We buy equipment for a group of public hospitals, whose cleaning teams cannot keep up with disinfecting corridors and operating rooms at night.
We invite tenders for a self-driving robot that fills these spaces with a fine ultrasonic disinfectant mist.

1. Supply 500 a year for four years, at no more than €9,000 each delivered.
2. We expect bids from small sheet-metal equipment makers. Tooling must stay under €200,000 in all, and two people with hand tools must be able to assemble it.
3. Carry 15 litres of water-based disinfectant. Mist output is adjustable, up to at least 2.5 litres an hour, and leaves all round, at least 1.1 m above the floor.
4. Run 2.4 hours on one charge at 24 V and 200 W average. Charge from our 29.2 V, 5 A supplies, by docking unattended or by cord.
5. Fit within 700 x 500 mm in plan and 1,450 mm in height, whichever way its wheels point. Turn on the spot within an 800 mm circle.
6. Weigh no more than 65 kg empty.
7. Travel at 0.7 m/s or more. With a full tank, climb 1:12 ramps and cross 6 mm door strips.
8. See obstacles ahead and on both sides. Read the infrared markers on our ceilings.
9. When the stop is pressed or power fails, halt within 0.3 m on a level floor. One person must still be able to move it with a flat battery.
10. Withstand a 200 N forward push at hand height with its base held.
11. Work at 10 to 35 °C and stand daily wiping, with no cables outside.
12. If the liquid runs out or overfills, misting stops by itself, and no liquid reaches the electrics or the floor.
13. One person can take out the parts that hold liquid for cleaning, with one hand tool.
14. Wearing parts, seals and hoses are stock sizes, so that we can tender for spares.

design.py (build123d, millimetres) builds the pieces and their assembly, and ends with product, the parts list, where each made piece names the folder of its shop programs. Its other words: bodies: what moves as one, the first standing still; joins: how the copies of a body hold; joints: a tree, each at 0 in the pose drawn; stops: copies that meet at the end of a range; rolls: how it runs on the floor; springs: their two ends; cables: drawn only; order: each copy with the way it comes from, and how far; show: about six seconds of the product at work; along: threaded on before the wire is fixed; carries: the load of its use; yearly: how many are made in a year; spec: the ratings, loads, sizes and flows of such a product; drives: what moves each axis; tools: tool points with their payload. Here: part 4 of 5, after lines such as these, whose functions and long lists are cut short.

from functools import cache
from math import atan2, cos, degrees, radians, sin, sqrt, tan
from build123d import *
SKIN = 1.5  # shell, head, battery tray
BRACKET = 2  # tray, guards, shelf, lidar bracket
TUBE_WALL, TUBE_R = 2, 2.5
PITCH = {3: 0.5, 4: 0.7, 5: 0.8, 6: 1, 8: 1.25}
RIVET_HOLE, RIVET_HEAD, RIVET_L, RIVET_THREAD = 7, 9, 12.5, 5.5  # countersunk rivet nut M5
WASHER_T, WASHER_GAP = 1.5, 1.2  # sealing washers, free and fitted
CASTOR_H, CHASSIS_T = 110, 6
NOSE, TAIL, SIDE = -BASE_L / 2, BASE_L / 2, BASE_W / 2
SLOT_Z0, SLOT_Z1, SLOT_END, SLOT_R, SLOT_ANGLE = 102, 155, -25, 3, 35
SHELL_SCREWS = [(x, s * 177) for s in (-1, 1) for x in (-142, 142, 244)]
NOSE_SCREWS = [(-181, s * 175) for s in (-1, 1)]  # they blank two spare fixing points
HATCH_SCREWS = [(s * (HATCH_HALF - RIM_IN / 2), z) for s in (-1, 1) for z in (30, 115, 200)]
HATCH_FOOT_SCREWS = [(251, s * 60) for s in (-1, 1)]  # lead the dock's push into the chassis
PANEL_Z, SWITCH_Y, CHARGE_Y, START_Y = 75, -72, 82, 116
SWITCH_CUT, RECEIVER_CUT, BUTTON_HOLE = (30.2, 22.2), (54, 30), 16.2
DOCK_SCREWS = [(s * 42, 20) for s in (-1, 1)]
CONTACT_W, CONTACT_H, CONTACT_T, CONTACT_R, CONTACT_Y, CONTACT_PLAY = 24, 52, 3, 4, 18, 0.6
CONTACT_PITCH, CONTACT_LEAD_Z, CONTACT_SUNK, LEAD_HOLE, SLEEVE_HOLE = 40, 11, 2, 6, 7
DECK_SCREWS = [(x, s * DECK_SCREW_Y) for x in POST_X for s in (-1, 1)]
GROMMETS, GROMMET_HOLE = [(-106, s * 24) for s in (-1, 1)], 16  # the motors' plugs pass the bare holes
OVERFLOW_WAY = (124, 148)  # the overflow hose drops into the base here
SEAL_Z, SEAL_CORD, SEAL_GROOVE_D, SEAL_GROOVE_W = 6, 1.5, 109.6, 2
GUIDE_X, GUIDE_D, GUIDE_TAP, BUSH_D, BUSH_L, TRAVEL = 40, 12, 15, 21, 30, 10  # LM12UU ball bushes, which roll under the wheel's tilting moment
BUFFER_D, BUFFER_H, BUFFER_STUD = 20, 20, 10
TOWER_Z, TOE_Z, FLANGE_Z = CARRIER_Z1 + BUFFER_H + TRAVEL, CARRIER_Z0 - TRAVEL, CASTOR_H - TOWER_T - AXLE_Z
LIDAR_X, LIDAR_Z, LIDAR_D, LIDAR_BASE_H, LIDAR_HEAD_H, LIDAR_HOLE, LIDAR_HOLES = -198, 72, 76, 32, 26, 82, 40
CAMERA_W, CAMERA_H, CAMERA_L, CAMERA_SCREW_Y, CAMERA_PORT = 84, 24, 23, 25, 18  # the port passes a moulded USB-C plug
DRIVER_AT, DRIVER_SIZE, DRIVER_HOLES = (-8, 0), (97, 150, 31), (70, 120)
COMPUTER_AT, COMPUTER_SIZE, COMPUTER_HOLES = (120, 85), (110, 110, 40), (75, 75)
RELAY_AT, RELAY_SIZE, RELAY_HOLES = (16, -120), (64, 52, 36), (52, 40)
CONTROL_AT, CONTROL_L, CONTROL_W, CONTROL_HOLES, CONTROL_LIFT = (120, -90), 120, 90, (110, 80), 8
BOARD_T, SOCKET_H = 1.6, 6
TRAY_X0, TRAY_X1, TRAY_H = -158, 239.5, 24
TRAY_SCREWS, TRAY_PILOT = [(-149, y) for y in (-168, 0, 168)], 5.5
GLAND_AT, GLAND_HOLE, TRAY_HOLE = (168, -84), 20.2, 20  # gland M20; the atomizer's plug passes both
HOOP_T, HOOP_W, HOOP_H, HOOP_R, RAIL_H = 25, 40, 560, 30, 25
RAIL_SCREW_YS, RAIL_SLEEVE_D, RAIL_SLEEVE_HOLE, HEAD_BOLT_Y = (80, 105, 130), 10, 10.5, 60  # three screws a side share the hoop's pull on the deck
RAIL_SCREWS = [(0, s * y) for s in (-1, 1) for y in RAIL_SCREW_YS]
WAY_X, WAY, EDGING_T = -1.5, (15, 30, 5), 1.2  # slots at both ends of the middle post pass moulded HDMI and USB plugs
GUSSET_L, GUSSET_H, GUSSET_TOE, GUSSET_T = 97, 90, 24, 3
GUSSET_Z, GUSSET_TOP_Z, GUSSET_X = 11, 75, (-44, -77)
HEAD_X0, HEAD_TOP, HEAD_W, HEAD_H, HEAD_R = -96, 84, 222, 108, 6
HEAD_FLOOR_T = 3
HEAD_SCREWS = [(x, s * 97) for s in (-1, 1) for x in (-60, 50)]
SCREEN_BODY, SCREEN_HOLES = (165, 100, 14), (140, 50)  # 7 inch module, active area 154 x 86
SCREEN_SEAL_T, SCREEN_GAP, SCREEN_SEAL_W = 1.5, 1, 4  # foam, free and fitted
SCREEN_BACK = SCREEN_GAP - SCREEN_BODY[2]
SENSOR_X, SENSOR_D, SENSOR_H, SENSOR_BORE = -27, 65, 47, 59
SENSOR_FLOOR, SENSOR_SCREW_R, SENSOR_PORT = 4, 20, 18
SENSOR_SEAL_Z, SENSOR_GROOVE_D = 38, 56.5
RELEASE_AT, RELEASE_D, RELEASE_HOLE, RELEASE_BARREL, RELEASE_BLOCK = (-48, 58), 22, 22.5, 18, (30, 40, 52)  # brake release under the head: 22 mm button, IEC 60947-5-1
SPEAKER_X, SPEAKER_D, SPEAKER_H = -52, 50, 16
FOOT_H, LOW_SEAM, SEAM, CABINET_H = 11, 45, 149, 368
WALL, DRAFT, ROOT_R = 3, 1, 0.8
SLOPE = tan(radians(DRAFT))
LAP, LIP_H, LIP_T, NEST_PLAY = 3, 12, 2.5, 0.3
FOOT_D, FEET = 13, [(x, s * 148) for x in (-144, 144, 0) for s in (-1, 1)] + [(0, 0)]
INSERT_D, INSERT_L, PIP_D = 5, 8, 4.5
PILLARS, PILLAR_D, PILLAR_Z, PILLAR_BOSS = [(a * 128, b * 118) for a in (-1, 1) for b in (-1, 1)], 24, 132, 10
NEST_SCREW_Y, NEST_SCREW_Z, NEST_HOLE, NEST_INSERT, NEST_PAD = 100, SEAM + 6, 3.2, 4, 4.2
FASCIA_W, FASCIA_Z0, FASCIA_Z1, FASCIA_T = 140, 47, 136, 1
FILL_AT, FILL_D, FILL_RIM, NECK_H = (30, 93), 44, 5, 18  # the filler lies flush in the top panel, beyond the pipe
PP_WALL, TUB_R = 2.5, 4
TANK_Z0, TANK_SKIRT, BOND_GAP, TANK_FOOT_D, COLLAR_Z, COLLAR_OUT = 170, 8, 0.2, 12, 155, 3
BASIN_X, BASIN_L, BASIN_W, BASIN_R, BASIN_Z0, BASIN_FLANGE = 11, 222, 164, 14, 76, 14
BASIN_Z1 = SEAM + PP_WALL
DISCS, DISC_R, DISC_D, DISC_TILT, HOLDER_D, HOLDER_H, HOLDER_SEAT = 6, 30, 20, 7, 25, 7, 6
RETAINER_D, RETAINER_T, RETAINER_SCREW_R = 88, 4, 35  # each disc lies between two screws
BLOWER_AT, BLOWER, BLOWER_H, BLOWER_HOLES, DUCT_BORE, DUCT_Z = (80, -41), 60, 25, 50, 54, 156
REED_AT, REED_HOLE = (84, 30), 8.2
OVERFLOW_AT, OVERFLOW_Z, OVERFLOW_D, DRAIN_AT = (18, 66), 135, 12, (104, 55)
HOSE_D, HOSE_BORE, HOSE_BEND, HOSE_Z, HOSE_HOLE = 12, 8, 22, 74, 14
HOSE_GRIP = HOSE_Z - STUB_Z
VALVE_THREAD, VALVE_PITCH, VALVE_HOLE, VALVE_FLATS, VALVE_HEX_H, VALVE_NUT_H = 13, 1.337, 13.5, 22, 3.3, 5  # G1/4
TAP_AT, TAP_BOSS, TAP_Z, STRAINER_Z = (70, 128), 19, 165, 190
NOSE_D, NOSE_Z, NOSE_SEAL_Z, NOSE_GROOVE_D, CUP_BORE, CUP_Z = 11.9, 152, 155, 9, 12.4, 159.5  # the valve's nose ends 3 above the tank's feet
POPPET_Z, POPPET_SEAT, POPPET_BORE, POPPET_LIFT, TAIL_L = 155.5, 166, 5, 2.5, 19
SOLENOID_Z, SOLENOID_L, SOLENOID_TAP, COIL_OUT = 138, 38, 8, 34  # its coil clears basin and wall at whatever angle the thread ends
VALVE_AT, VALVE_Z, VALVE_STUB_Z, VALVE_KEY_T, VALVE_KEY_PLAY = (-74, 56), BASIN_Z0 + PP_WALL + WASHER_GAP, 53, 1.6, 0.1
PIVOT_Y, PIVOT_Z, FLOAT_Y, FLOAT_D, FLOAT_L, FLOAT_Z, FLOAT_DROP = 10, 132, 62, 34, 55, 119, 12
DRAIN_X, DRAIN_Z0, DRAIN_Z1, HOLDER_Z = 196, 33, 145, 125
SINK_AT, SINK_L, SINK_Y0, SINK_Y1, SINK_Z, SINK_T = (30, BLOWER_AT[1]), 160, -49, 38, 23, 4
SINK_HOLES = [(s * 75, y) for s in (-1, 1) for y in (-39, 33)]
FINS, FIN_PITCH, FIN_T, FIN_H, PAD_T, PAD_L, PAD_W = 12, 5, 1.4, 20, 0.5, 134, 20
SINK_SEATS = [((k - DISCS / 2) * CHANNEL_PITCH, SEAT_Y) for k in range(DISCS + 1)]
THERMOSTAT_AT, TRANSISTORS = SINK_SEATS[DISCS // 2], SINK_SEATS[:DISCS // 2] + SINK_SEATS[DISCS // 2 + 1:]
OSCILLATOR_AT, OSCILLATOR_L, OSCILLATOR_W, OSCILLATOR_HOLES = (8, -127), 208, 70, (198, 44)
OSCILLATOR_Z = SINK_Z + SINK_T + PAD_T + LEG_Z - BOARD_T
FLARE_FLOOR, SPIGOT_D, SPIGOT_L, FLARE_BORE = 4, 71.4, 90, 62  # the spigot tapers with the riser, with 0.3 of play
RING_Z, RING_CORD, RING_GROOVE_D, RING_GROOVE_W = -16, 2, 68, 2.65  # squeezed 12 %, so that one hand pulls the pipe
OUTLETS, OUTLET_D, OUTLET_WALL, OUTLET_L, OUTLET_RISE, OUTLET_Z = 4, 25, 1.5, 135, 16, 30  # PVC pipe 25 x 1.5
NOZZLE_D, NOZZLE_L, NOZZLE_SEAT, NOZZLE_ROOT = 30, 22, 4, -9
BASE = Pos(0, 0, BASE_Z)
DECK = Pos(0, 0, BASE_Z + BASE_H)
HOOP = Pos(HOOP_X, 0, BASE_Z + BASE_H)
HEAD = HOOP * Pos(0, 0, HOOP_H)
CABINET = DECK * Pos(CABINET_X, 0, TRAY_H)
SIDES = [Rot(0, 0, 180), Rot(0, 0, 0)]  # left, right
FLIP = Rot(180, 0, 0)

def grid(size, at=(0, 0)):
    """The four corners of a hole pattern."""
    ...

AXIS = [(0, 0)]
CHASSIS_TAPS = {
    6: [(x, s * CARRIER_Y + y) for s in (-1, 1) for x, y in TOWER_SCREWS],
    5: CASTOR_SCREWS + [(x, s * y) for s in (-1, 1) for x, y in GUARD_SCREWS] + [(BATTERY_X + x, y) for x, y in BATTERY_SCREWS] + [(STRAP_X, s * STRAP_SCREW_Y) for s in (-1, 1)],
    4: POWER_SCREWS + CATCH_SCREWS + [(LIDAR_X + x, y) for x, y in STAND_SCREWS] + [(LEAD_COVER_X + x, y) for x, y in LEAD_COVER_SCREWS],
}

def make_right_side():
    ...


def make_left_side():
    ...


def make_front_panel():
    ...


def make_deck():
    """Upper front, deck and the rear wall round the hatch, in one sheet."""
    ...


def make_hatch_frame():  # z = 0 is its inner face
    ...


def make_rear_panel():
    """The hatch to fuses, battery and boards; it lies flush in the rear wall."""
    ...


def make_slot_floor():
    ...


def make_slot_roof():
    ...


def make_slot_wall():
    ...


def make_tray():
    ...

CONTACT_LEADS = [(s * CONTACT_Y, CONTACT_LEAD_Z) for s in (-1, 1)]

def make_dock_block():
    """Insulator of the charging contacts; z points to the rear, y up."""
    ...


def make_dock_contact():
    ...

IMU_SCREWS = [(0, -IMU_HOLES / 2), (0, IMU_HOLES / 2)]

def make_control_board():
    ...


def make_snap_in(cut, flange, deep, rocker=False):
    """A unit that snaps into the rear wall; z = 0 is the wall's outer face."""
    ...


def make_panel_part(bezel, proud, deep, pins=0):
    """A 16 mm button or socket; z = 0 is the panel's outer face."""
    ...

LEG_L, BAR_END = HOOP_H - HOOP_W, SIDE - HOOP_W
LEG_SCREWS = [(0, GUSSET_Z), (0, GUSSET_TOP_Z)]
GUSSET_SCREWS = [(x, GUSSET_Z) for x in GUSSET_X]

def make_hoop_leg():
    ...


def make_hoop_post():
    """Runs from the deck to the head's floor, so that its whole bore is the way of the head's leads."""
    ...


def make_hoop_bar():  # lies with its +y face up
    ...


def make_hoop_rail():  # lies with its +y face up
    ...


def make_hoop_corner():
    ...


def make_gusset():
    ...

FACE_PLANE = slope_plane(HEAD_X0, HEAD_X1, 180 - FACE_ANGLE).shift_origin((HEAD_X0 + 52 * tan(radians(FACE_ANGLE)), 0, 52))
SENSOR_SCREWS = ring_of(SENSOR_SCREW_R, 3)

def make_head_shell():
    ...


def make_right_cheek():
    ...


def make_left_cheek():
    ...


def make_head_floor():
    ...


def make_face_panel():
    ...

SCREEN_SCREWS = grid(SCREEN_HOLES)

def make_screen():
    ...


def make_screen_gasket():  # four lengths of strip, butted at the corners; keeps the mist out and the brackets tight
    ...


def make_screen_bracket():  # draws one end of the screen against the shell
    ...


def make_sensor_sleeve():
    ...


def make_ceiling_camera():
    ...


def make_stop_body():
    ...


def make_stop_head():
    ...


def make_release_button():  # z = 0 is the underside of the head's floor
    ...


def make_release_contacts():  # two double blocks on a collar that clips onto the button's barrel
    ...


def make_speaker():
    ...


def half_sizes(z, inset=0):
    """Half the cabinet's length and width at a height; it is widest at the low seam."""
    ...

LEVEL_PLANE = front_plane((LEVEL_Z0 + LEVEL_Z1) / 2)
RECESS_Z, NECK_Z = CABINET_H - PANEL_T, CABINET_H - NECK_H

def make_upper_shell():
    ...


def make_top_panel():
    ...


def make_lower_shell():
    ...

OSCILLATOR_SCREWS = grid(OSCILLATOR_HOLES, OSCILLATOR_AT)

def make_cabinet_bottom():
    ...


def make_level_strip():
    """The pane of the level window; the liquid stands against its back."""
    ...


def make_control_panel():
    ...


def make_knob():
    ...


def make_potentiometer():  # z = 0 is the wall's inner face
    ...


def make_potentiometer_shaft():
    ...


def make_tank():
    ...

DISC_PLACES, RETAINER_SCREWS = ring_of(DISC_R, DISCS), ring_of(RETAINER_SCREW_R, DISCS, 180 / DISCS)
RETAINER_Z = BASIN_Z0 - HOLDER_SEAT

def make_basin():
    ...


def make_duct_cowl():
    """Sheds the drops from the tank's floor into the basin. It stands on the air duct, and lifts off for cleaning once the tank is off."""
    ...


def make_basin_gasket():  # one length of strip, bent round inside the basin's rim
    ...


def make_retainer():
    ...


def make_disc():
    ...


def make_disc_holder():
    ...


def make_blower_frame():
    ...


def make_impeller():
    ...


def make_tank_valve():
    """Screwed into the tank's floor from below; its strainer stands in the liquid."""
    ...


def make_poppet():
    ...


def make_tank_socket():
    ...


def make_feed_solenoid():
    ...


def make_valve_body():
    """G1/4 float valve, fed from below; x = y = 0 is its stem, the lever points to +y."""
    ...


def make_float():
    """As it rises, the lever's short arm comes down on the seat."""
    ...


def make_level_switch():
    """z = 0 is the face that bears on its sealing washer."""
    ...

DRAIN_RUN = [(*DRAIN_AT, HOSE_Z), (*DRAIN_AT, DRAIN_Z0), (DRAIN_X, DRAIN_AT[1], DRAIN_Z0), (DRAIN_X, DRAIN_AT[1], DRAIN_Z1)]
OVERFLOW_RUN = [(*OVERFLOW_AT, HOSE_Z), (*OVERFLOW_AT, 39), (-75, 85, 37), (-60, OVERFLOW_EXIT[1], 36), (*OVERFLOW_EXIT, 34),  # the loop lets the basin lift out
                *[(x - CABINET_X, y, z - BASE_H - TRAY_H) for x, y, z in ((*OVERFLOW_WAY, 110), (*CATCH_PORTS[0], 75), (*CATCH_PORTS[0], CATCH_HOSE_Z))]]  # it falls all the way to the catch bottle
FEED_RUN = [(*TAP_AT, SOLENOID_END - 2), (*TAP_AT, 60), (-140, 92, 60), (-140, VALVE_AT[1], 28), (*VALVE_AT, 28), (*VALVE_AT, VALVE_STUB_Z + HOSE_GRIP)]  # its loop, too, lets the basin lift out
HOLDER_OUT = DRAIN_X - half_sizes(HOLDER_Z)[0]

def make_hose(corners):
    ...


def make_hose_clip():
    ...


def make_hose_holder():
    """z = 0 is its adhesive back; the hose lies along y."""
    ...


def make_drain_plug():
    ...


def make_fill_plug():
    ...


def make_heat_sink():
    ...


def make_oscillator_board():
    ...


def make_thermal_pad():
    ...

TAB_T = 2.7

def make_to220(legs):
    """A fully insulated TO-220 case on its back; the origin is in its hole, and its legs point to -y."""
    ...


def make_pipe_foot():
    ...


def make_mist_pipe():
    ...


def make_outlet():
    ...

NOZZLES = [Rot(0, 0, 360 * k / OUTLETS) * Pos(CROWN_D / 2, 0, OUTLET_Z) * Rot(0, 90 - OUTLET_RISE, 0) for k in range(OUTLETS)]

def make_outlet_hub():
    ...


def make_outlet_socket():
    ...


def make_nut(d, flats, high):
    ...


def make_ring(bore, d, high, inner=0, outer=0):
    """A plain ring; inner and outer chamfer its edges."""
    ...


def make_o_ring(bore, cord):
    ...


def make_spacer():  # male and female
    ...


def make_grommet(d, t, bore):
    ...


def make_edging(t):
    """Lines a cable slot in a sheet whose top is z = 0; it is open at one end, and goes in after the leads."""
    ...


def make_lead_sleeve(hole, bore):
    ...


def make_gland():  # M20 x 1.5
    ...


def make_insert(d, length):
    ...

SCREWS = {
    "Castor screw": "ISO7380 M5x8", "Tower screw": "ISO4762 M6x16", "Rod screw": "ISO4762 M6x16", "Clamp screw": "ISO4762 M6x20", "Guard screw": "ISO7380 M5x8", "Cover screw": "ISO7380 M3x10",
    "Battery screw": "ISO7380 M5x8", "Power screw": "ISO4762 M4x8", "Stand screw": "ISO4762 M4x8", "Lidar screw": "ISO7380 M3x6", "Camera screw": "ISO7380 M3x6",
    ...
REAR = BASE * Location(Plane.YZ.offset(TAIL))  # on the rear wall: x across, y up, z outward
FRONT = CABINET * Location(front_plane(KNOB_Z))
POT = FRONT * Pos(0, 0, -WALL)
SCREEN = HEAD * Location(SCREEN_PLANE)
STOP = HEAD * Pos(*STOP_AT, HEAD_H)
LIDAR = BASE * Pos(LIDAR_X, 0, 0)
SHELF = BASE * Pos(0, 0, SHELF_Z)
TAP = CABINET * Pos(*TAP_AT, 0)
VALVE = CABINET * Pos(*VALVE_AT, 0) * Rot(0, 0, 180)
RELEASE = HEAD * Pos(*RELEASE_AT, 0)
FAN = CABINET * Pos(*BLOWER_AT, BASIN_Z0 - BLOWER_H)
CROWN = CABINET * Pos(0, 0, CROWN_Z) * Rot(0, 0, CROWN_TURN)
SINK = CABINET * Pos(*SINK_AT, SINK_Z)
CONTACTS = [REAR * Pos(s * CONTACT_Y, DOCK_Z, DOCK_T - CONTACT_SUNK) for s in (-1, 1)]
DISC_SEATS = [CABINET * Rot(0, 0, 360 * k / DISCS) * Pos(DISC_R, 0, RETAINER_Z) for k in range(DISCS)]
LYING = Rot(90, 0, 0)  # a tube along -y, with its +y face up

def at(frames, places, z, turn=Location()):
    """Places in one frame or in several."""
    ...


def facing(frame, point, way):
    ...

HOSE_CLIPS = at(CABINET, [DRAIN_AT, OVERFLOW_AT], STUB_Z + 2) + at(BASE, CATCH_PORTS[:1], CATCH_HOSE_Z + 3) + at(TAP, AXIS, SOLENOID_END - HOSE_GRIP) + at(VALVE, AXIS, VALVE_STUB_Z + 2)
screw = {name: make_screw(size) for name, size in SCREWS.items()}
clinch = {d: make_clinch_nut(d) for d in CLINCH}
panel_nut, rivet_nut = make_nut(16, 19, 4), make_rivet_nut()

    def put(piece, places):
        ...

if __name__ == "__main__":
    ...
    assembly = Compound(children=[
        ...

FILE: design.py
        SHELF * Pos(*CONTROL_AT, CONTROL_LIFT) * make_control_board(),  # Control board-1
        *put(screw["Board screw"], at(SHELF, grid(CONTROL_HOLES, CONTROL_AT), CONTROL_LIFT + BOARD_T)),  # Board screw

        BASE * make_deck(),  # Deck-1
        BASE * make_left_side(),  # Left side-1
        BASE * make_right_side(),  # Right side-1
        BASE * Pos(NOSE, 0, 0) * make_front_panel(),  # Front panel-1
        BASE * Pos(0, 0, SLOT_Z0 - SKIN) * make_slot_floor(),  # Slot floor-1
        BASE * Pos(0, 0, SLOT_Z0) * make_slot_wall(),  # Slot wall-1
        BASE * Pos(0, 0, SLOT_Z1) * make_slot_roof(),  # Slot roof-1
        *put(clinch[4], at(BASE, SHELL_SCREWS + HATCH_FOOT_SCREWS, SKIN)),  # Hem nut
        *put(clinch[4], at(DECK, NOSE_SCREWS + TRAY_SCREWS, -SKIN, FLIP)),  # Deck nut
        *put(clinch[5], at(HOOP, RAIL_SCREWS, -SKIN, FLIP)),  # Rail nut
        *put(screw["Shell screw"], at(BASE, SHELL_SCREWS + HATCH_FOOT_SCREWS, -CHASSIS_T, FLIP)),  # Shell screw
        *put(screw["Deck screw"], at(DECK, DECK_SCREWS, 0)),  # Deck screw
        *put(screw["Nose screw"], at(DECK, NOSE_SCREWS, 0)),  # Nose screw
        DECK * Pos(*GLAND_AT, -SKIN) * FLIP * make_gland(),  # Gland-1
        DECK * Pos(*GLAND_AT, 0) * make_nut(20, 24, 5),  # Gland nut-1
        DECK * Pos(*OVERFLOW_WAY, 0) * make_grommet(GROMMET_HOLE, SKIN, HOSE_D),  # Deck grommet-1
        HOOP * Pos(WAY_X, 0, 0) * make_edging(SKIN),  # Deck edging-1
        LIDAR * Pos(0, 0, SLOT_Z0) * make_grommet(LIDAR_HOLE, SKIN, LIDAR_D - 1),  # Lidar seal-1
        REAR * Pos(0, 0, -2 * SKIN) * make_hatch_frame(),  # Hatch frame-1
        *put(clinch[4], at(REAR, HATCH_SCREWS, -2 * SKIN, FLIP)),  # Hatch nut
        BASE * make_rear_panel(),  # Rear panel-1
        *put(screw["Hatch screw"], at(REAR, HATCH_SCREWS, 0)),  # Hatch screw
        REAR * Pos(SWITCH_Y, PANEL_Z, 0) * make_snap_in(SWITCH_CUT, (32, 25), 26, rocker=True),  # Main switch-1
        REAR * Pos(0, PANEL_Z, 0) * make_snap_in(RECEIVER_CUT, (58, 34), 14),  # Dock receiver-1
        REAR * Pos(CHARGE_Y, PANEL_Z, 0) * make_panel_part(19, 5, 16, pins=3),  # Charge socket-1
        REAR * Pos(START_Y, PANEL_Z, 0) * make_panel_part(18, 2, 16),  # Start button-1
        *put(panel_nut, at(REAR, [(CHARGE_Y, PANEL_Z), (START_Y, PANEL_Z)], -SKIN, FLIP) + at(STOP, AXIS, -SKIN, FLIP)),  # Panel nut
        REAR * make_dock_block(),  # Dock block-1
        *put(make_dock_contact(), CONTACTS),  # Dock contact
        *put(screw["Contact screw"], at(CONTACTS, [(0, k * CONTACT_PITCH / 2) for k in (-1, 1)], CONTACT_T)),  # Contact screw
        *put(make_lead_sleeve(LEAD_HOLE, 3.2), at(REAR, CONTACT_LEADS, -SKIN, FLIP)),  # Lead sleeve
        *put(screw["Dock screw"], at(REAR, DOCK_SCREWS, -SKIN, FLIP)),  # Dock screw

        DECK * make_tray(),  # Tray-1
        *put(make_spacer(), at(DECK, TRAY_SCREWS, 0)),  # Tray spacer
        *put(screw["Tray screw"], at(DECK, TRAY_SCREWS, TRAY_H)),  # Tray screw
        *put(clinch[5], [facing(HOOP, (x, s * (SIDE - BRACKET), GUSSET_Z), (0, -s, 0)) for s in (-1, 1) for x in GUSSET_X]),  # Tray nut
        DECK * Pos(*GLAND_AT, TRAY_H) * make_grommet(TRAY_HOLE, BRACKET, 15),  # Tray grommet-1

        *put(make_hoop_rail(), [HOOP * turn * Pos(0, BAR_END, RAIL_H / 2) * LYING for turn in SIDES]),  # Hoop rail
        *put(make_hoop_leg(), [HOOP * turn * Pos(0, SIDE - HOOP_W / 2, 0) for turn in SIDES]),  # Hoop leg
        HOOP * make_hoop_post(),  # Hoop post-1
        *put(make_hoop_bar(), [HOOP * turn * Pos(0, BAR_END, HOOP_H - HOOP_W / 2) * LYING for turn in SIDES]),  # Hoop bar
        *put(make_hoop_corner(), [HOOP * turn * Pos(0, BAR_END, LEG_L) for turn in SIDES]),  # Hoop corner
        *put(rivet_nut, [facing(HOOP, (x, s * SIDE, z), (0, s, 0)) for s in (-1, 1) for x, z in LEG_SCREWS]),  # Leg nut
        *put(rivet_nut, at(HEAD, [(0, s * HEAD_BOLT_Y) for s in (-1, 1)], 0)),  # Bar nut
        *put(make_ring(5.3, RAIL_SLEEVE_D, RAIL_H - TUBE_WALL), at(HOOP, RAIL_SCREWS, TUBE_WALL)),  # Rail sleeve
        *put(screw["Rail screw"], at(HOOP, RAIL_SCREWS, RAIL_H)),  # Rail screw
        *put(make_gusset(), at(HOOP, [(0, -SIDE - GUSSET_T), (0, SIDE)], 0)),  # Gusset
        *put(screw["Gusset screw"], [facing(HOOP, (x, s * (SIDE + GUSSET_T), z), (0, s, 0)) for s in (-1, 1) for x, z in GUSSET_SCREWS]),  # Gusset screw
        *put(screw["Leg screw"], [facing(HOOP, (x, s * (SIDE + GUSSET_T), z), (0, s, 0)) for s in (-1, 1) for x, z in LEG_SCREWS]),  # Leg screw

        HEAD * make_head_floor(),  # Head floor-1
        *put(screw["Head bolt"], at(HEAD, [(0, s * HEAD_BOLT_Y) for s in (-1, 1)], HEAD_FLOOR_T)),  # Head bolt
        HEAD * Pos(WAY_X, 0, HEAD_FLOOR_T) * make_edging(HEAD_FLOOR_T),  # Head edging-1
        HEAD * Pos(SPEAKER_X, 0, HEAD_FLOOR_T) * make_speaker(),  # Speaker-1
        RELEASE * make_release_button(),  # Release button-1
        RELEASE * Pos(0, 0, HEAD_FLOOR_T) * make_nut(RELEASE_D, 27, 5),  # Release nut-1
        RELEASE * make_release_contacts(),  # Release contacts-1
        HEAD * make_head_shell(),  # Head shell-1
        HEAD * make_left_cheek(),  # Left cheek-1
        HEAD * make_right_cheek(),  # Right cheek-1
        *put(clinch[4], at(HEAD, HEAD_SCREWS, HEAD_FLOOR_T + SKIN)),  # Cheek nut
        *put(screw["Head screw"], at(HEAD, HEAD_SCREWS, 0, FLIP)),  # Head screw
        HEAD * Location(FACE_PLANE) * make_face_panel(),  # Face panel-1
        SCREEN * make_screen_gasket(),  # Screen gasket-1
        SCREEN * Pos(0, 0, SCREEN_GAP) * make_screen(),  # Screen-1
        *put(make_screen_bracket(), [SCREEN * turn for turn in SIDES]),  # Screen bracket
        *put(screw["Screen screw"], at(SCREEN, SCREEN_SCREWS, SCREEN_BACK - SKIN, FLIP)),  # Screen screw
        HEAD * Pos(SENSOR_X, 0, HEAD_H) * make_sensor_sleeve(),  # Sensor sleeve-1
        HEAD * Pos(SENSOR_X, 0, HEAD_H + SENSOR_FLOOR) * make_ceiling_camera(),  # Ceiling camera-1
        HEAD * Pos(SENSOR_X, 0, HEAD_H + SENSOR_SEAL_Z) * make_o_ring(SENSOR_GROOVE_D, SEAL_CORD),  # Camera seal-1
        *put(screw["Sensor screw"], at(HEAD * Pos(SENSOR_X, 0, 0), SENSOR_SCREWS, HEAD_H - SKIN, FLIP)),  # Sensor screw
        STOP * make_stop_body(),  # Stop switch-1
        STOP * make_stop_head(),  # Stop button-1

        CABINET * make_cabinet_bottom(),  # Cabinet bottom-1
        *put(make_insert(4, INSERT_L), at(CABINET, FEET[:4], INSERT_L)),  # Foot insert
        *put(screw["Foot screw"], at(CABINET, FEET[:4], -BRACKET, FLIP)),  # Foot screw
        CABINET * Pos(*OSCILLATOR_AT, OSCILLATOR_Z) * make_oscillator_board(),  # Oscillator board-1
        *put(screw["Oscillator screw"], at(CABINET, OSCILLATOR_SCREWS, OSCILLATOR_Z + BOARD_T)),  # Oscillator screw
        SINK * make_heat_sink(),  # Heat sink-1
        *put(screw["Sink screw"], at(SINK, SINK_HOLES, SINK_T)),  # Sink screw
        SINK * Pos(0, 0, SINK_T) * make_thermal_pad(),  # Thermal pad-1
        *put(make_to220((-1, 0, 1)), at(SINK, TRANSISTORS, SINK_T + PAD_T)),  # Transistor
        SINK * Pos(*THERMOSTAT_AT, SINK_T + PAD_T) * make_to220((-1, 1)),  # Thermostat-1
        *put(screw["Transistor screw"], at(SINK, SINK_SEATS, SINK_T + PAD_T + TAB_T)),  # Transistor screw
        CABINET * make_lower_shell(),  # Lower shell-1
        *put(make_insert(3, 4), [facing(CABINET, (half_sizes(NEST_SCREW_Z, WALL + NEST_PLAY)[0], s * NEST_SCREW_Y, NEST_SCREW_Z), (1, 0, 0)) for s in (-1, 1)]),  # Nest insert
        FRONT * make_control_panel(),  # Control panel-1
        POT * make_potentiometer(),  # Potentiometer-1
        POT * make_potentiometer_shaft(),  # Potentiometer shaft-1
        FRONT * Pos(0, 0, FASCIA_T) * make_nut(7, 10, 2),  # Potentiometer nut-1
        FRONT * Pos(0, 0, FASCIA_T + 1) * make_knob(),  # Knob-1
        TAP * make_tank_socket(),  # Tank socket-1
        *put(make_nut(VALVE_THREAD, 19, VALVE_NUT_H), at(TAP, AXIS, SEAM - WALL, FLIP) + at(VALVE, AXIS, BASIN_Z0, FLIP)),  # Valve nut
        TAP * make_feed_solenoid(),  # Feed solenoid-1
        CABINET * make_basin(),  # Basin-1
        *put(make_disc_holder(), DISC_SEATS),  # Disc holder
        *put(make_disc(), DISC_SEATS),  # Disc
        CABINET * Pos(0, 0, RETAINER_Z - RETAINER_T) * make_retainer(),  # Retainer-1
        *put(screw["Retainer screw"], at(CABINET, RETAINER_SCREWS, RETAINER_Z - RETAINER_T, FLIP)),  # Retainer screw
        FAN * make_blower_frame(),  # Blower frame-1
        FAN * make_impeller(),  # Impeller-1
        *put(screw["Blower screw"], at(FAN, grid(BLOWER_HOLES), 0, FLIP)),  # Blower screw
        CABINET * Pos(*BLOWER_AT, 0) * make_duct_cowl(),  # Duct cowl-1
        CABINET * Pos(*REED_AT, BASIN_Z0 + PP_WALL) * make_ring(8, 17, WASHER_T),  # Level switch washer-1
        CABINET * Pos(*REED_AT, BASIN_Z0 + PP_WALL + WASHER_GAP) * make_level_switch(),  # Level switch-1
        CABINET * Pos(*REED_AT, BASIN_Z0) * FLIP * make_nut(8, 13, 4),  # Level switch nut-1
        CABINET * make_hose(DRAIN_RUN),  # Drain hose-1
        CABINET * make_hose(OVERFLOW_RUN),  # Overflow hose-1
        CABINET * make_hose(FEED_RUN),  # Feed hose-1
        *put(make_hose_clip(), HOSE_CLIPS),  # Hose clip
        CABINET * Location(Plane((DRAIN_X - HOLDER_OUT, DRAIN_AT[1], HOLDER_Z), x_dir=(0, 1, 0), z_dir=(1, 0, SLOPE))) * make_hose_holder(),  # Hose holder-1
        CABINET * Pos(DRAIN_RUN[-1]) * make_drain_plug(),  # Drain plug-1
        CABINET * Pos(BASIN_X, 0, BASIN_Z1) * make_basin_gasket(),  # Basin gasket-1
        CABINET * make_tank(),  # Tank-1
        TAP * make_tank_valve(),  # Tank valve-1
        TAP * make_poppet(),  # Poppet-1
        TAP * Pos(0, 0, NOSE_SEAL_Z) * make_o_ring(NOSE_GROOVE_D, RING_CORD),  # Tank valve seal-1
        VALVE * make_valve_body(),  # Feed valve-1
        *put(make_ring(VALVE_THREAD, 19, WASHER_T), at(TAP, AXIS, TAP_Z - WASHER_T) + at(VALVE, AXIS, VALVE_Z - WASHER_GAP)),  # Valve washer
        VALVE * make_float(),  # Float-1
        CABINET * Pos(*FILL_AT, RECESS_Z) * make_fill_plug(),  # Fill plug-1
        *put(screw["Pillar screw"], at(CABINET, PILLARS, PILLAR_Z - WALL, FLIP)),  # Pillar screw
        CABINET * make_upper_shell(),  # Upper shell-1
        CABINET * Location(LEVEL_PLANE) * make_level_strip(),  # Level strip-1
        *put(screw["Nest screw"], [facing(CABINET, (half_sizes(NEST_SCREW_Z - 2.7)[0], s * NEST_SCREW_Y, NEST_SCREW_Z), (1, 0, 0)) for s in (-1, 1)]),  # Nest screw
        CABINET * make_top_panel(),  # Top panel-1

        CABINET * Pos(0, 0, CABINET_H) * make_pipe_foot(),  # Pipe foot-1
        CABINET * Pos(0, 0, CABINET_H + RING_Z) * make_o_ring(RING_GROOVE_D, RING_CORD),  # Foot seal-1
        CABINET * Pos(0, 0, CABINET_H + FLARE_FLOOR) * make_mist_pipe(),  # Mist pipe-1
        CROWN * make_outlet_hub(),  # Outlet hub-1
        *put(make_outlet_socket(), [CROWN * nozzle for nozzle in NOZZLES]),  # Outlet socket
        *put(make_outlet(), [CROWN * nozzle * Pos(0, 0, NOZZLE_SEAT) for nozzle in NOZZLES]),  # Outlet
    ])


# ---------------------------------------------------------------- product


def copies(name, first, last=None):
    """Copies 1 to first, or first to last."""
    return [f"{name}-{k}" for k in (range(first, last + 1) if last else range(1, first + 1))]


def share(name, k, each=1):
    """The copies that belong to the k-th of several like units."""
    return copies(name, k * each + 1, (k + 1) * each)


def point(frame, *p):
    return [round(v, 3) for v in (frame * Pos(*p)).position]


def way(frame, *v):
    return [round(a, 5) for a in (frame * Pos(*v)).position - frame.position]


def made(name, material, finish, **more):
    return {name: {"folder": name.lower().replace(" ", "_"), "material": material, "finish": finish, **more}}


def bought(name, what, material, finish, grams, *threads):
    return {name: {"bought": what, "material": material, "finish": finish, "grams": grams, **({"threads": list(threads)} if threads else {})}}


def thread(d, start, end, male=False, pitch=None):
    return {"male": male, "d": d, "pitch": pitch or PITCH[d], "from": list(start), "to": list(end)}


def taps(places, d=3, z0=0, z1=6):
    return [thread(d, (x, y, z0), (x, y, z1)) for x, y in places]


def step(names, source=None, travel=30, **more):
    names = [names] if isinstance(names, str) else names
    return {"put": names, **({"from": list(source), "travel": travel} if source else {}), **more}


def group(name, *steps):
    return {"group": name, "steps": list(steps)}


def lead(d, corners, frame=BASE, finish="black rubber", bodies=()):
    """A cable along straight runs between corners, which it rounds at 3.3 diameters. bodies: where its first points are fast."""
    path = [Vector(point(frame, *p)) for p in corners]
    ways = [(b - a).normalized() for a, b in zip(path, path[1:])]
    through = [(path[0], ways[0])]
    for p, a, b in zip(path[1:], ways, ways[1:]):
        back = 3.3 * d * tan(radians(a.get_angle(b) / 2))
        through += [(p - a * back, a), (p + b * back, b)]
    through.append((path[-1], ways[-1]))
    on = [*bodies, *["frame"] * len(through)]
    return {"d": d, "finish": finish, "through": [[body, [round(v, 2) for v in p], [round(v, 4) for v in w]] for body, (p, w) in zip(on, through)]}


ABOVE, BELOW, AHEAD, BEHIND, LEFT, RIGHT = (0, 0, 1), (0, 0, -1), (-1, 0, 0), (1, 0, 0), (0, -1, 0), (0, 1, 0)
HANDS = [("left", LEFT, RIGHT), ("right", RIGHT, LEFT)]  # name, outward, inward
WHITE, BLACK, GLOSS = "#e9ebec paint", "black paint", "#f1f1ef plastic"
STEEL, SHEET, ALUMINIUM = "mild steel S235", "steel DC01", "aluminium 6061-T6"
CASTOR = "swivel castor, top plate 60 x 60, 75 x 26 polyurethane, 110 high, 40 kg"
MOTOR = "frameless outer-rotor brushless motor 112 x 24, 24 V 200 W, 4.5 N m rated, 12 N m peak, Hall sensors"
ENCODER = "magnetic ring encoder 54, 1024 lines, 5 V"
LASER = "time-of-flight lidar 76 mm with brushless scanning motor, 20 m, 10 Hz, 5 V 2 W"
STOPPER = "emergency stop button 16 mm, 24 mm head, twist release, 2 NC"
POTENTIOMETER = "rotary potentiometer 16 mm, 10k linear, D shaft 20, M7"
TRANSDUCER = "ultrasonic mist transducer 20 mm, 1.7 MHz, 16 W, in FKM holder"
FAN_UNIT = "waterproof fan 60 x 60 x 25 with brushless motor, 24 V 3 W, IP68"
FLOAT_VALVE = "mini float valve G1/4, bottom entry, tail for 8 mm hose, polypropylene, with silicone seat and sealing face"

TANK_VALVE = "self-closing tank valve G1/4 with sprung poppet and 100-mesh strainer, polypropylene, with silicone seat and sealing face"
CATCH_BOTTLE = "overflow catch bottle 300 ml, HDPE, screwed into a vented mounting lid with float switch, 1 NC, 0.5 A"
RELEASE_BUTTON = "industrial push button 22 mm, momentary, flush, 4 NC, 10 A"

pieces = {
    **made("Chassis", STEEL, BLACK, threads=[t for d, places in CHASSIS_TAPS.items() for t in taps(places, d, -CHASSIS_T, 0)]),
    **made("Post", STEEL, BLACK), **made("Cross member", STEEL, BLACK), **made("Wheel house", SHEET, BLACK),
    **made("Tower", STEEL, "zinc steel"), **made("Guide foot", STEEL, "zinc steel"), **made("Spring", "spring steel", "zinc steel"), **made("Carrier", ALUMINIUM, "aluminium"), **made("Axle clamp", STEEL, "zinc steel"),
    **made("Axle", "steel C45", "blackened steel"), **made("Wheel hub", ALUMINIUM, "aluminium"), **made("Hub cover", ALUMINIUM, "aluminium"), **made("Guard", SHEET, BLACK), **made("Lead cover", SHEET, BLACK),
    **made("Battery tray", SHEET, "zinc steel"), **made("Battery strap", SHEET, "zinc steel"), **made("Battery stop", SHEET, "zinc steel"),
    **made("Lidar stand", SHEET, BLACK), **made("Shelf", "aluminium 5052-H32", "aluminium"),
    **made("Control board", "FR4", "green"), **made("Oscillator board", "FR4", "green"),
    **{name: entry for part in ("Hatch frame", "Rear panel", "Left side", "Right side", "Front panel", "Slot floor", "Slot wall", "Slot roof", "Tray", "Head floor", "Head shell", "Left cheek", "Right cheek")
       for name, entry in made(part, SHEET, WHITE).items()},
    **{name: entry for part in ("Deck", "Hoop rail", "Hoop leg", "Hoop post", "Hoop bar", "Hoop corner", "Gusset") for name, entry in made(part, STEEL, WHITE).items()},
    **made("Dock block", "acetal (POM)", GLOSS), **made("Dock contact", "copper", "nickel"),
    **made("Face panel", "acrylic", "#7fc8e6 plastic"), **made("Screen bracket", SHEET, "zinc steel"), **made("Sensor sleeve", ALUMINIUM, WHITE),
    **made("Cabinet bottom", "ABS", GLOSS), **made("Lower shell", "ABS", GLOSS), **made("Upper shell", "ABS", GLOSS), **made("Top panel", "ABS", "#12151f plastic"),
    **made("Control panel", "acrylic", "black plastic"),
    **made("Level strip", "acrylic", "#2a2d33 plastic"),
    **made("Heat sink", "aluminium 6063-T6", "black anodised aluminium"), **made("Retainer", "acetal (POM)", "black plastic"),
    **made("Thermal pad", "silicone", "grey rubber"),  # filled with ceramic, 3 W/m K
    **made("Basin", "PP", "#dfe6e8 plastic"), **made("Duct cowl", "PP", "#dfe6e8 plastic"),
    **made("Tank", "ABS", GLOSS, threads=[thread(VALVE_THREAD, (*TAP_AT, TAP_Z), (*TAP_AT, TANK_Z0 + WALL), pitch=VALVE_PITCH)]),
    **bought("Basin gasket", "closed-cell EPDM foam strip 8 x 5, cut to 770", "foam", "black foam", 5),
    **bought("Screen gasket", "self-adhesive closed-cell EPDM foam strip 4 x 1.5, cut to two of 198 and two of 102", "foam", "black foam", 0.6),
    **made("Pipe foot", "PVC", GLOSS), **made("Mist pipe", "PVC", GLOSS), **made("Outlet hub", "PVC", GLOSS), **made("Outlet socket", "PVC", GLOSS), **made("Outlet", "PVC", GLOSS),

    **{name: {"bought": size, "finish": "stainless steel"} for name, size in SCREWS.items()},
    **{name: {"bought": "CLINCH M4"} for name in ("Shelf nut", "Hem nut", "Deck nut", "Hatch nut", "Cheek nut")},
    **{name: entry for nut in ("Frame nut", "Leg nut", "Bar nut")
       for name, entry in bought(nut, "blind rivet nut M5, countersunk head, sheet 1.5-3.5, steel", "zinc steel", "zinc steel", 1.7, *taps(AXIS, 5, RIVET_THREAD - RIVET_L, -RIVET_L)).items()},
    "Rail nut": {"bought": "CLINCH M5"}, "Tray nut": {"bought": "CLINCH M5"}, "Standoff": {"bought": "STANDOFF M3x10"}, "Foot insert": {"bought": "INSERT M4x8"}, "Nest insert": {"bought": "INSERT M3x4"},
    "Bearing inner ring": {"bought": "BEARING 6002"}, "Bearing outer ring": {"bought": "BEARING 6002"},
    "Cover seal": {"bought": f"ORING {SEAL_GROOVE_D}x{SEAL_CORD}", "material": "rubber NBR"}, "Foot seal": {"bought": f"ORING {RING_GROOVE_D}x{RING_CORD}", "material": "silicone"},
    "Camera seal": {"bought": f"ORING {SENSOR_GROOVE_D}x{SEAL_CORD}", "material": "silicone"}, "Tank valve seal": {"bought": f"ORING {NOSE_GROOVE_D}x{RING_CORD}", "material": "silicone"},
    **bought("Chassis grommet", "slit rubber grommet for a 16 mm hole, 16 x 6, 6 mm panel", "rubber", "black rubber", 2),
    **bought("Deck grommet", "rubber grommet for a 16 mm hole, 16 x 12, 1.5 mm panel", "rubber", "black rubber", 1),
    **bought("Lidar seal", "EPDM grommet for an 82 mm hole, 82 x 75, 1.5 mm panel", "rubber", "black rubber", 7),
    **bought("Deck edging", "rubber grommet edging for 1.5 mm sheet, cut to 80", "rubber", "black rubber", 0.7),
    **bought("Head edging", "rubber grommet edging for 3 mm sheet, cut to 80", "rubber", "black rubber", 0.8),
    **bought("Tray grommet", "rubber grommet for a 20 mm hole, 20 x 15, 2 mm panel", "rubber", "black rubber", 1),
    **bought("Lead sleeve", "rubber sleeve grommet for a 6 mm hole, 3.2 mm bore, 8 long", "rubber", "black rubber", 0.4),
    **bought("Axle sleeve", "rubber sleeve grommet for an 8 mm hole, 6 mm bore, 8 long", "rubber", "black rubber", 0.4),
    **bought("Drain hose", "silicone hose 8 x 12, cut to 226", "silicone", "light grey rubber", 17),
    **bought("Overflow hose", "silicone hose 8 x 12, cut to 655", "silicone", "light grey rubber", 48),
    **bought("Feed hose", "silicone hose 8 x 12, cut to 367", "silicone", "light grey rubber", 27),
    **bought("Hose clip", "light spring hose clip 12 mm with finger tabs, opened by hand, stainless", "stainless steel 301", "stainless steel", 2),
    **bought("Hose holder", "self-adhesive snap clip for 12 mm tube", "PA6", GLOSS, 2),
    **bought("Rail sleeve", "round spacer 10 x 5.3 x 23, aluminium", "aluminium", "aluminium", 3.5),
    **bought("Battery pad", "self-adhesive foam pad 30 x 20 x 3", "foam", "black foam", 0.3),
    **bought("Level switch washer", "sealing washer 8 x 17 x 1.5, silicone", "silicone", "light grey rubber", 0.3),
    **bought("Valve washer", "sealing washer 13 x 19 x 1.5, silicone", "silicone", "light grey rubber", 0.5),
    **bought("Knob", "push-on control knob for shaft 6 mm D, 42 x 17, white", "ABS", GLOSS, 9),
    **bought("Charge diode", "ideal-diode module 40 V 15 A, potted", "aluminium", BLACK, 35),
    **bought("Guide rod", "linear shaft 12 h6 x 110, hardened and ground stainless steel, both ends tapped M6", "stainless steel 440C", "stainless steel", 92,
             *taps(AXIS, 6, TOE_Z, TOE_Z + GUIDE_TAP), *taps(AXIS, 6, TOWER_Z, TOWER_Z - GUIDE_TAP)),
    **bought("Bush", "linear ball bush LM12UU, 12 x 21 x 30, sealed at both ends, 410 N", "bearing steel 100Cr6", "steel", 42),
    **bought("Buffer", "rubber buffer 20 x 20, stud M6 x 10", "rubber", "black rubber", 12, thread(6, (0, 0, 0), (0, 0, -BUFFER_STUD), True)),
    **bought("Stator", MOTOR, "laminated silicon steel", "steel", 960), **bought("Winding", MOTOR, "copper", "copper", 110), **bought("Magnet ring", MOTOR, "steel ring with neodymium magnets", "nickel", 385),
    **bought("Encoder reader", ENCODER, "epoxy", "green", 5), **bought("Encoder ring", ENCODER, "bonded ferrite", "black plastic", 11),
    **bought("Tyre", "solid rubber tyre 160 x 45 for a 128 rim", "rubber", "black rubber", 370),
    **bought("Castor plate", CASTOR, "steel", "zinc steel", 130), **bought("Castor fork", CASTOR, "steel", BLACK, 200), **bought("Castor axle", CASTOR, "steel", "zinc steel", 30),
    **bought("Castor rim", CASTOR, "PP", "light grey plastic", 35), **bought("Castor tread", CASTOR, "polyurethane", "#2b2826 plastic", 52),
    **bought("Battery", "lithium iron phosphate battery pack 24 V 20 Ah, 30 A, with protection board, thermistor and handle", "ABS", "#27508c plastic", 4800),
    **bought("Mist converter", "DC-DC converter 24 V to 34 V 5 A, buck-boost with common minus, current limit and short-circuit protection, potted", "aluminium", "aluminium", 300),
    **bought("Logic converter", "DC-DC converter 24 V to 12 V 5 A, potted", "aluminium", "aluminium", 280),
    **bought("Fuse block", "blade fuse block, 6 ways with negative bus, 32 V, main fuse 30 A", "PA6", "black plastic", 160),
    **bought("Mist fuse", "bolt-down blade fuse holder, 32 V, with fuse 10 A", "PA6", "black plastic", 22),
    **bought("Contactor", "DC contactor 50 A, coil 24 V 3 W", "PA6", "black plastic", 190),
    **bought("Brake relay", "relay module with 4 changeover contacts 20 A, coil 24 V 2 W", "PA6", "grey plastic", 120, *taps(grid(RELAY_HOLES))),
    **bought("Transistor", "NPN power transistor 150 V 7 A, 40 MHz, gain 100 to 160, TO-220F", "epoxy", "black plastic", 2),
    **bought("Thermostat", "bimetal thermostat 70 C, normally closed, 1 A, TO-220", "PBT-GF30", "black plastic", 2),
    **bought("Lidar base", LASER, "PC", "black plastic", 120, *taps(grid(LIDAR_HOLES))), **bought("Lidar rotor", LASER, "PC", "black plastic", 70),
    **bought("Depth camera", "depth camera 84 mm, USB, 5 V 2 W", "PC", "#1c1c22 plastic", 70, *taps([(s * CAMERA_SCREW_Y, 0) for s in (-1, 1)])),
    **bought("Motor driver", "dual brushless servo driver 24 V, 2 x 15 A, CAN", "aluminium", BLACK, 430, *taps(grid(DRIVER_HOLES))),
    **bought("Computer", "fanless computer 12 V 15 W, Wi-Fi, USB, HDMI, speaker output", "aluminium", "dark grey paint", 560, *taps(grid(COMPUTER_HOLES))),
    **bought("Inertial unit", "nine-axis inertial unit, USB, 5 V", "aluminium", "#c0281e paint", 35, *taps(IMU_SCREWS)),
    **bought("Main switch", "snap-in rocker switch 32 x 25 for a 30.2 x 22.2 cut-out, 2-pole, on-off, 16 A", "PA6", "#3a3030 plastic", 16),
    **bought("Dock receiver", "infrared docking receiver, snap-in 58 x 34, 5 V", "PC", "black plastic", 20),
    **bought("Charge socket", "GX16 panel socket, 3 pins, 7 A", "zinc", "dark grey paint", 14, thread(16, (0, 0, 0), (0, 0, -10), True, 1)),
    **bought("Start button", "panel push button 16 mm, momentary, 1 NO, 2 A", "aluminium", "dark grey paint", 12, thread(16, (0, 0, 0), (0, 0, -10), True, 1)),
    **{name: entry for nut in ("Panel nut", "Antenna nut") for name, entry in bought(nut, "panel nut M16 x 1", "brass", "nickel", 4, thread(16, (0, 0, 0), (0, 0, 4), pitch=1)).items()},
    **bought("Antenna", "dual-band Wi-Fi puck antenna 46 x 12, stud M16 x 1, coaxial lead", "ABS", "black plastic", 35, thread(16, (0, 0, 0), (0, 0, 12), True, 1)),
    **bought("Gland", "cable gland M20 x 1.5, with slit insert for a 6 mm lead", "PA6", "grey plastic", 11, thread(20, (0, 0, 0), (0, 0, -9), True, 1.5)),
    **bought("Gland nut", "gland lock nut M20 x 1.5", "PA6", "grey plastic", 2, thread(20, (0, 0, 0), (0, 0, 5), pitch=1.5)),
    **bought("Tray spacer", "hexagon standoff M4 x 22, male-female, brass", "brass", "brass", 7, thread(4, (0, 0, 0), (0, 0, -6), True), *taps(AXIS, 4, TRAY_H - BRACKET, TRAY_H - BRACKET - 10)),
    **bought("Speaker", "voice loudspeaker 50 mm, 16 deep, 8 ohm, 1 W", "steel", BLACK, 35),
    **bought("Screen", "7 inch touch display, module 165 x 100, HDMI, 12 V 4 W", "glass", "#0d1019 plastic", 340, *taps(SCREEN_SCREWS, 3, -SCREEN_BODY[2], 6 - SCREEN_BODY[2])),
    **bought("Ceiling camera", "infrared ceiling-marker camera 58 mm, USB, 5 V 2 W", "PC", "#101c3c plastic", 90, *taps(SENSOR_SCREWS)),
    **bought("Stop switch", STOPPER, "PA6", "black plastic", 10, thread(16, (0, 0, 0), (0, 0, -10), True, 1)), **bought("Stop button", STOPPER, "PA6", "#4a1212 plastic", 5),
    **bought("Release button", RELEASE_BUTTON, "PA6", "light grey plastic", 15, thread(RELEASE_D, (0, 0, 1), (0, 0, RELEASE_BARREL - 4), True, 1.5)),
    **bought("Release nut", RELEASE_BUTTON, "PA6", "grey plastic", 3, thread(RELEASE_D, (0, 0, 0), (0, 0, 5), pitch=1.5)), **bought("Release contacts", RELEASE_BUTTON, "PA6", "grey plastic", 50),
    **bought("Potentiometer", POTENTIOMETER, "steel", "zinc steel", 6, thread(7, (0, 0, 0), (0, 0, 7), True, 0.75)), **bought("Potentiometer shaft", POTENTIOMETER, "aluminium", "aluminium", 2),
    **bought("Potentiometer nut", "panel nut M7 x 0.75", "steel", "zinc steel", 1, thread(7, (0, 0, 0), (0, 0, 2), pitch=0.75)),
    **bought("Disc", TRANSDUCER, "glazed piezoceramic", "nickel", 3), **bought("Disc holder", TRANSDUCER, "rubber FKM", "black rubber", 4),
    **bought("Blower frame", FAN_UNIT, "PBT-GF30", "black plastic", 55), **bought("Impeller", FAN_UNIT, "PBT-GF30", "black plastic", 20),
    **bought("Level switch", "reed float switch M8 with sealing flange, polypropylene, 0.5 A", "PP", GLOSS, 8, thread(8, (0, 0, 0), (0, 0, -14), True)),
    **bought("Level switch nut", "plastic nut M8", "PP", GLOSS, 1, thread(8, (0, 0, 0), (0, 0, 4))),
    **bought("Tank valve", TANK_VALVE, "PP", GLOSS, 4, thread(VALVE_THREAD, (0, 0, TAP_Z), (0, 0, TANK_Z0 + WALL), True, VALVE_PITCH)), **bought("Poppet", TANK_VALVE, "PP", GLOSS, 0.3),
    **bought("Tank socket", "bulkhead socket G1/4 for a self-closing tank valve, with opening pin, polypropylene", "PP", GLOSS, 5, thread(VALVE_THREAD, (0, 0, SEAM), (0, 0, SEAM - TAIL_L), True, VALVE_PITCH)),
    **bought("Valve nut", "plastic lock nut G1/4", "PP", GLOSS, 1, thread(VALVE_THREAD, (0, 0, 0), (0, 0, VALVE_NUT_H), pitch=VALVE_PITCH)),
    **bought("Feed solenoid", "solenoid valve 2/2, normally closed, direct acting from 0 bar, orifice 3, G1/4 to 8 mm hose, PP with silicone diaphragm, 24 V 2 W", "PP", "black plastic", 60,
             thread(VALVE_THREAD, (0, 0, SOLENOID_Z), (0, 0, SOLENOID_Z - SOLENOID_TAP - 2), pitch=VALVE_PITCH)),  # sealed with PTFE tape
    **bought("Feed valve", FLOAT_VALVE, "PP", GLOSS, 9, thread(VALVE_THREAD, (0, 0, VALVE_Z), (0, 0, VALVE_STUB_Z + HOSE_GRIP + 2), True, VALVE_PITCH)), **bought("Float", FLOAT_VALVE, "PP", "#3f7fc4 plastic", 12),
    **bought("Catch lid", CATCH_BOTTLE, "HDPE", "black plastic", 32), **bought("Catch bottle", CATCH_BOTTLE, "HDPE", "black plastic", 30),
    **bought("Drain plug", "polypropylene plug for 8 mm hose", "PP", GLOSS, 1.5), **bought("Fill plug", "vented silicone plug for a 44 mm hole, with sunk grip", "silicone", "#12151f rubber", 16),
}
for hose in ("Drain hose", "Overflow hose", "Feed hose"):
    pieces[hose]["tube"] = HOSE_D
HOSE_ENDS = [("Drain hose-1", "Basin-1"), ("Overflow hose-1", "Basin-1"), ("Overflow hose-1", "Catch lid-1"), ("Feed hose-1", "Feed solenoid-1"), ("Feed hose-1", "Feed valve-1")]  # one to each clip

bodies = {"frame": ["Chassis-1"], "lidar": ["Lidar rotor-1"], "impeller": ["Impeller-1"], "knob": ["Knob-1", "Potentiometer shaft-1"], "float": ["Float-1"], "stop": ["Stop button-1"]}
joints = [
    {"name": "lidar", "type": "hinge", "on": "frame", "moves": "lidar", "at": point(LIDAR, 0, 0, LIDAR_Z + LIDAR_BASE_H - 5), "axis": ABOVE},
    {"name": "blower", "type": "hinge", "on": "frame", "moves": "impeller", "at": point(FAN, 0, 0, BLOWER_H / 2), "axis": ABOVE},
    {"name": "knob", "type": "hinge", "on": "frame", "moves": "knob", "at": point(POT, 0, 0, 3), "axis": way(FRONT, 0, 0, 1), "range": [-150, 150], "holds_by": ["Potentiometer shaft-1", "Potentiometer-1"]},
    {"name": "float", "type": "hinge", "on": "frame", "moves": "float", "at": point(VALVE, 0, PIVOT_Y, PIVOT_Z), "axis": BEHIND, "range": [0, FLOAT_DROP], "holds_by": "load"},
    {"name": "stop", "type": "slide", "on": "frame", "moves": "stop", "at": point(STOP, 0, 0, 0), "axis": BELOW, "range": [0, 4], "holds_by": ["Stop button-1", "Stop switch-1"]},
]
drives = [
    {"joint": "lidar", "by": ["Lidar base-1", "Lidar rotor-1"], "rated": 0.01, "peak": 0.02, "speed": 3600},
    {"joint": "blower", "by": ["Blower frame-1", "Impeller-1"], "rated": 0.005, "peak": 0.008, "speed": 24000},
]
stops = [{"joint": "float", "at": 0, "between": ["Float-1", "Feed valve-1"]}, {"joint": "stop", "at": 4, "between": ["Stop button-1", "Stop switch-1"]}]
springs, running_gear = [], []

# MIG welds on frame and hoop; TIG, ground flush, on shell and head; spot welds on the hatch frame; methacrylate adhesive in the tank
# Clinch nuts go in before welding and coating, rivet nuts after; threads and rivet holes are plugged for the coat. The brass inserts are melted in, not pressed
joins = [
    *[[part, "Chassis-1", "weld"] for part in copies("Post", 4) + copies("Wheel house", 2)],
    *[[post, f"Cross member-{k + 1}", "weld"] for k in range(2) for post in share("Post", k, 2)],
    *[[side, other, "weld"] for side in ("Left side-1", "Right side-1") for other in ("Deck-1", "Front panel-1", "Slot floor-1", "Slot roof-1")],
    ["Hatch frame-1", "Deck-1", "weld"], ["Slot roof-1", "Deck-1", "weld"], ["Slot floor-1", "Front panel-1", "weld"], ["Slot wall-1", "Slot floor-1", "weld"], ["Slot wall-1", "Slot roof-1", "weld"],
    *[[f"Hoop {a}-{k}", f"Hoop {b}-{k}", "weld"] for k in (1, 2) for a, b in (("leg", "rail"), ("leg", "corner"), ("corner", "bar"))],
    *[["Hoop post-1", tube, "weld"] for tube in copies("Hoop rail", 2) + copies("Hoop bar", 2)], ["Left cheek-1", "Head shell-1", "weld"], ["Right cheek-1", "Head shell-1", "weld"],
    ["Tank-1", "Upper shell-1", "glue"], ["Top panel-1", "Upper shell-1", "glue"], ["Hose holder-1", "Lower shell-1", "glue"],
    *[join for k, (hose, stub) in enumerate(HOSE_ENDS) for join in ([f"Hose clip-{k + 1}", hose, "clamp"], [hose, stub, "press"])], ["Duct cowl-1", "Basin-1", "rests"],
    *[[case, "Oscillator board-1", "solder"] for case in copies("Transistor", DISCS) + ["Thermostat-1"]],
    *[[nut, sheet, "press"] for nuts, sheet in (
        (copies("Shelf nut", 4) + copies("Standoff", 4), "Shelf-1"), (share("Hem nut", 0, 3), "Left side-1"), (share("Hem nut", 1, 3), "Right side-1"),
        (copies("Hem nut", 7, 8), "Rear panel-1"), (copies("Hatch nut", 6), "Hatch frame-1"),
        (copies("Deck nut", 5) + copies("Rail nut", len(RAIL_SCREWS)), "Deck-1"), (copies("Tray nut", 4), "Tray-1"), (share("Cheek nut", 0, 2), "Left cheek-1"),
        (share("Cheek nut", 1, 2), "Right cheek-1"), (copies("Foot insert", 4), "Cabinet bottom-1"), (copies("Nest insert", 2), "Lower shell-1")) for nut in nuts],
    *[[nut, f"{tube}-{k + 1}", "crimp"] for name, tube in (("Frame nut", "Cross member"), ("Leg nut", "Hoop leg")) for k in range(2) for nut in share(name, k, 2)],
    *[[f"Bar nut-{n}", f"Hoop bar-{n}", "crimp"] for n in (1, 2)],
    ["Battery pad-1", "Battery stop-1", "glue"],
    ["Main switch-1", "Rear panel-1", "snap"], ["Dock receiver-1", "Rear panel-1", "snap"],
    ["Knob-1", "Potentiometer shaft-1", "press"],
    *[[sleeve, "Dock block-1", "press"] for sleeve in copies("Lead sleeve", 2)],
    ["Drain plug-1", "Drain hose-1", "press"], ["Fill plug-1", "Upper shell-1", "press"],
    ["Foot seal-1", "Tank-1", "press"],
    *[[holder, "Basin-1", "press"] for holder in copies("Disc holder", DISCS)],
    ["Speaker-1", "Head floor-1", "glue"], ["Screen gasket-1", "Head shell-1", "glue"], ["Face panel-1", "Head shell-1", "glue"], ["Control panel-1", "Lower shell-1", "glue"], ["Level strip-1", "Upper shell-1", "glue"],
    ["Mist pipe-1", "Pipe foot-1", "glue"], ["Mist pipe-1", "Outlet hub-1", "glue"],
    *[[f"Outlet socket-{n}", other, "glue"] for n in range(1, OUTLETS + 1) for other in ("Outlet hub-1", f"Outlet-{n}")],
]
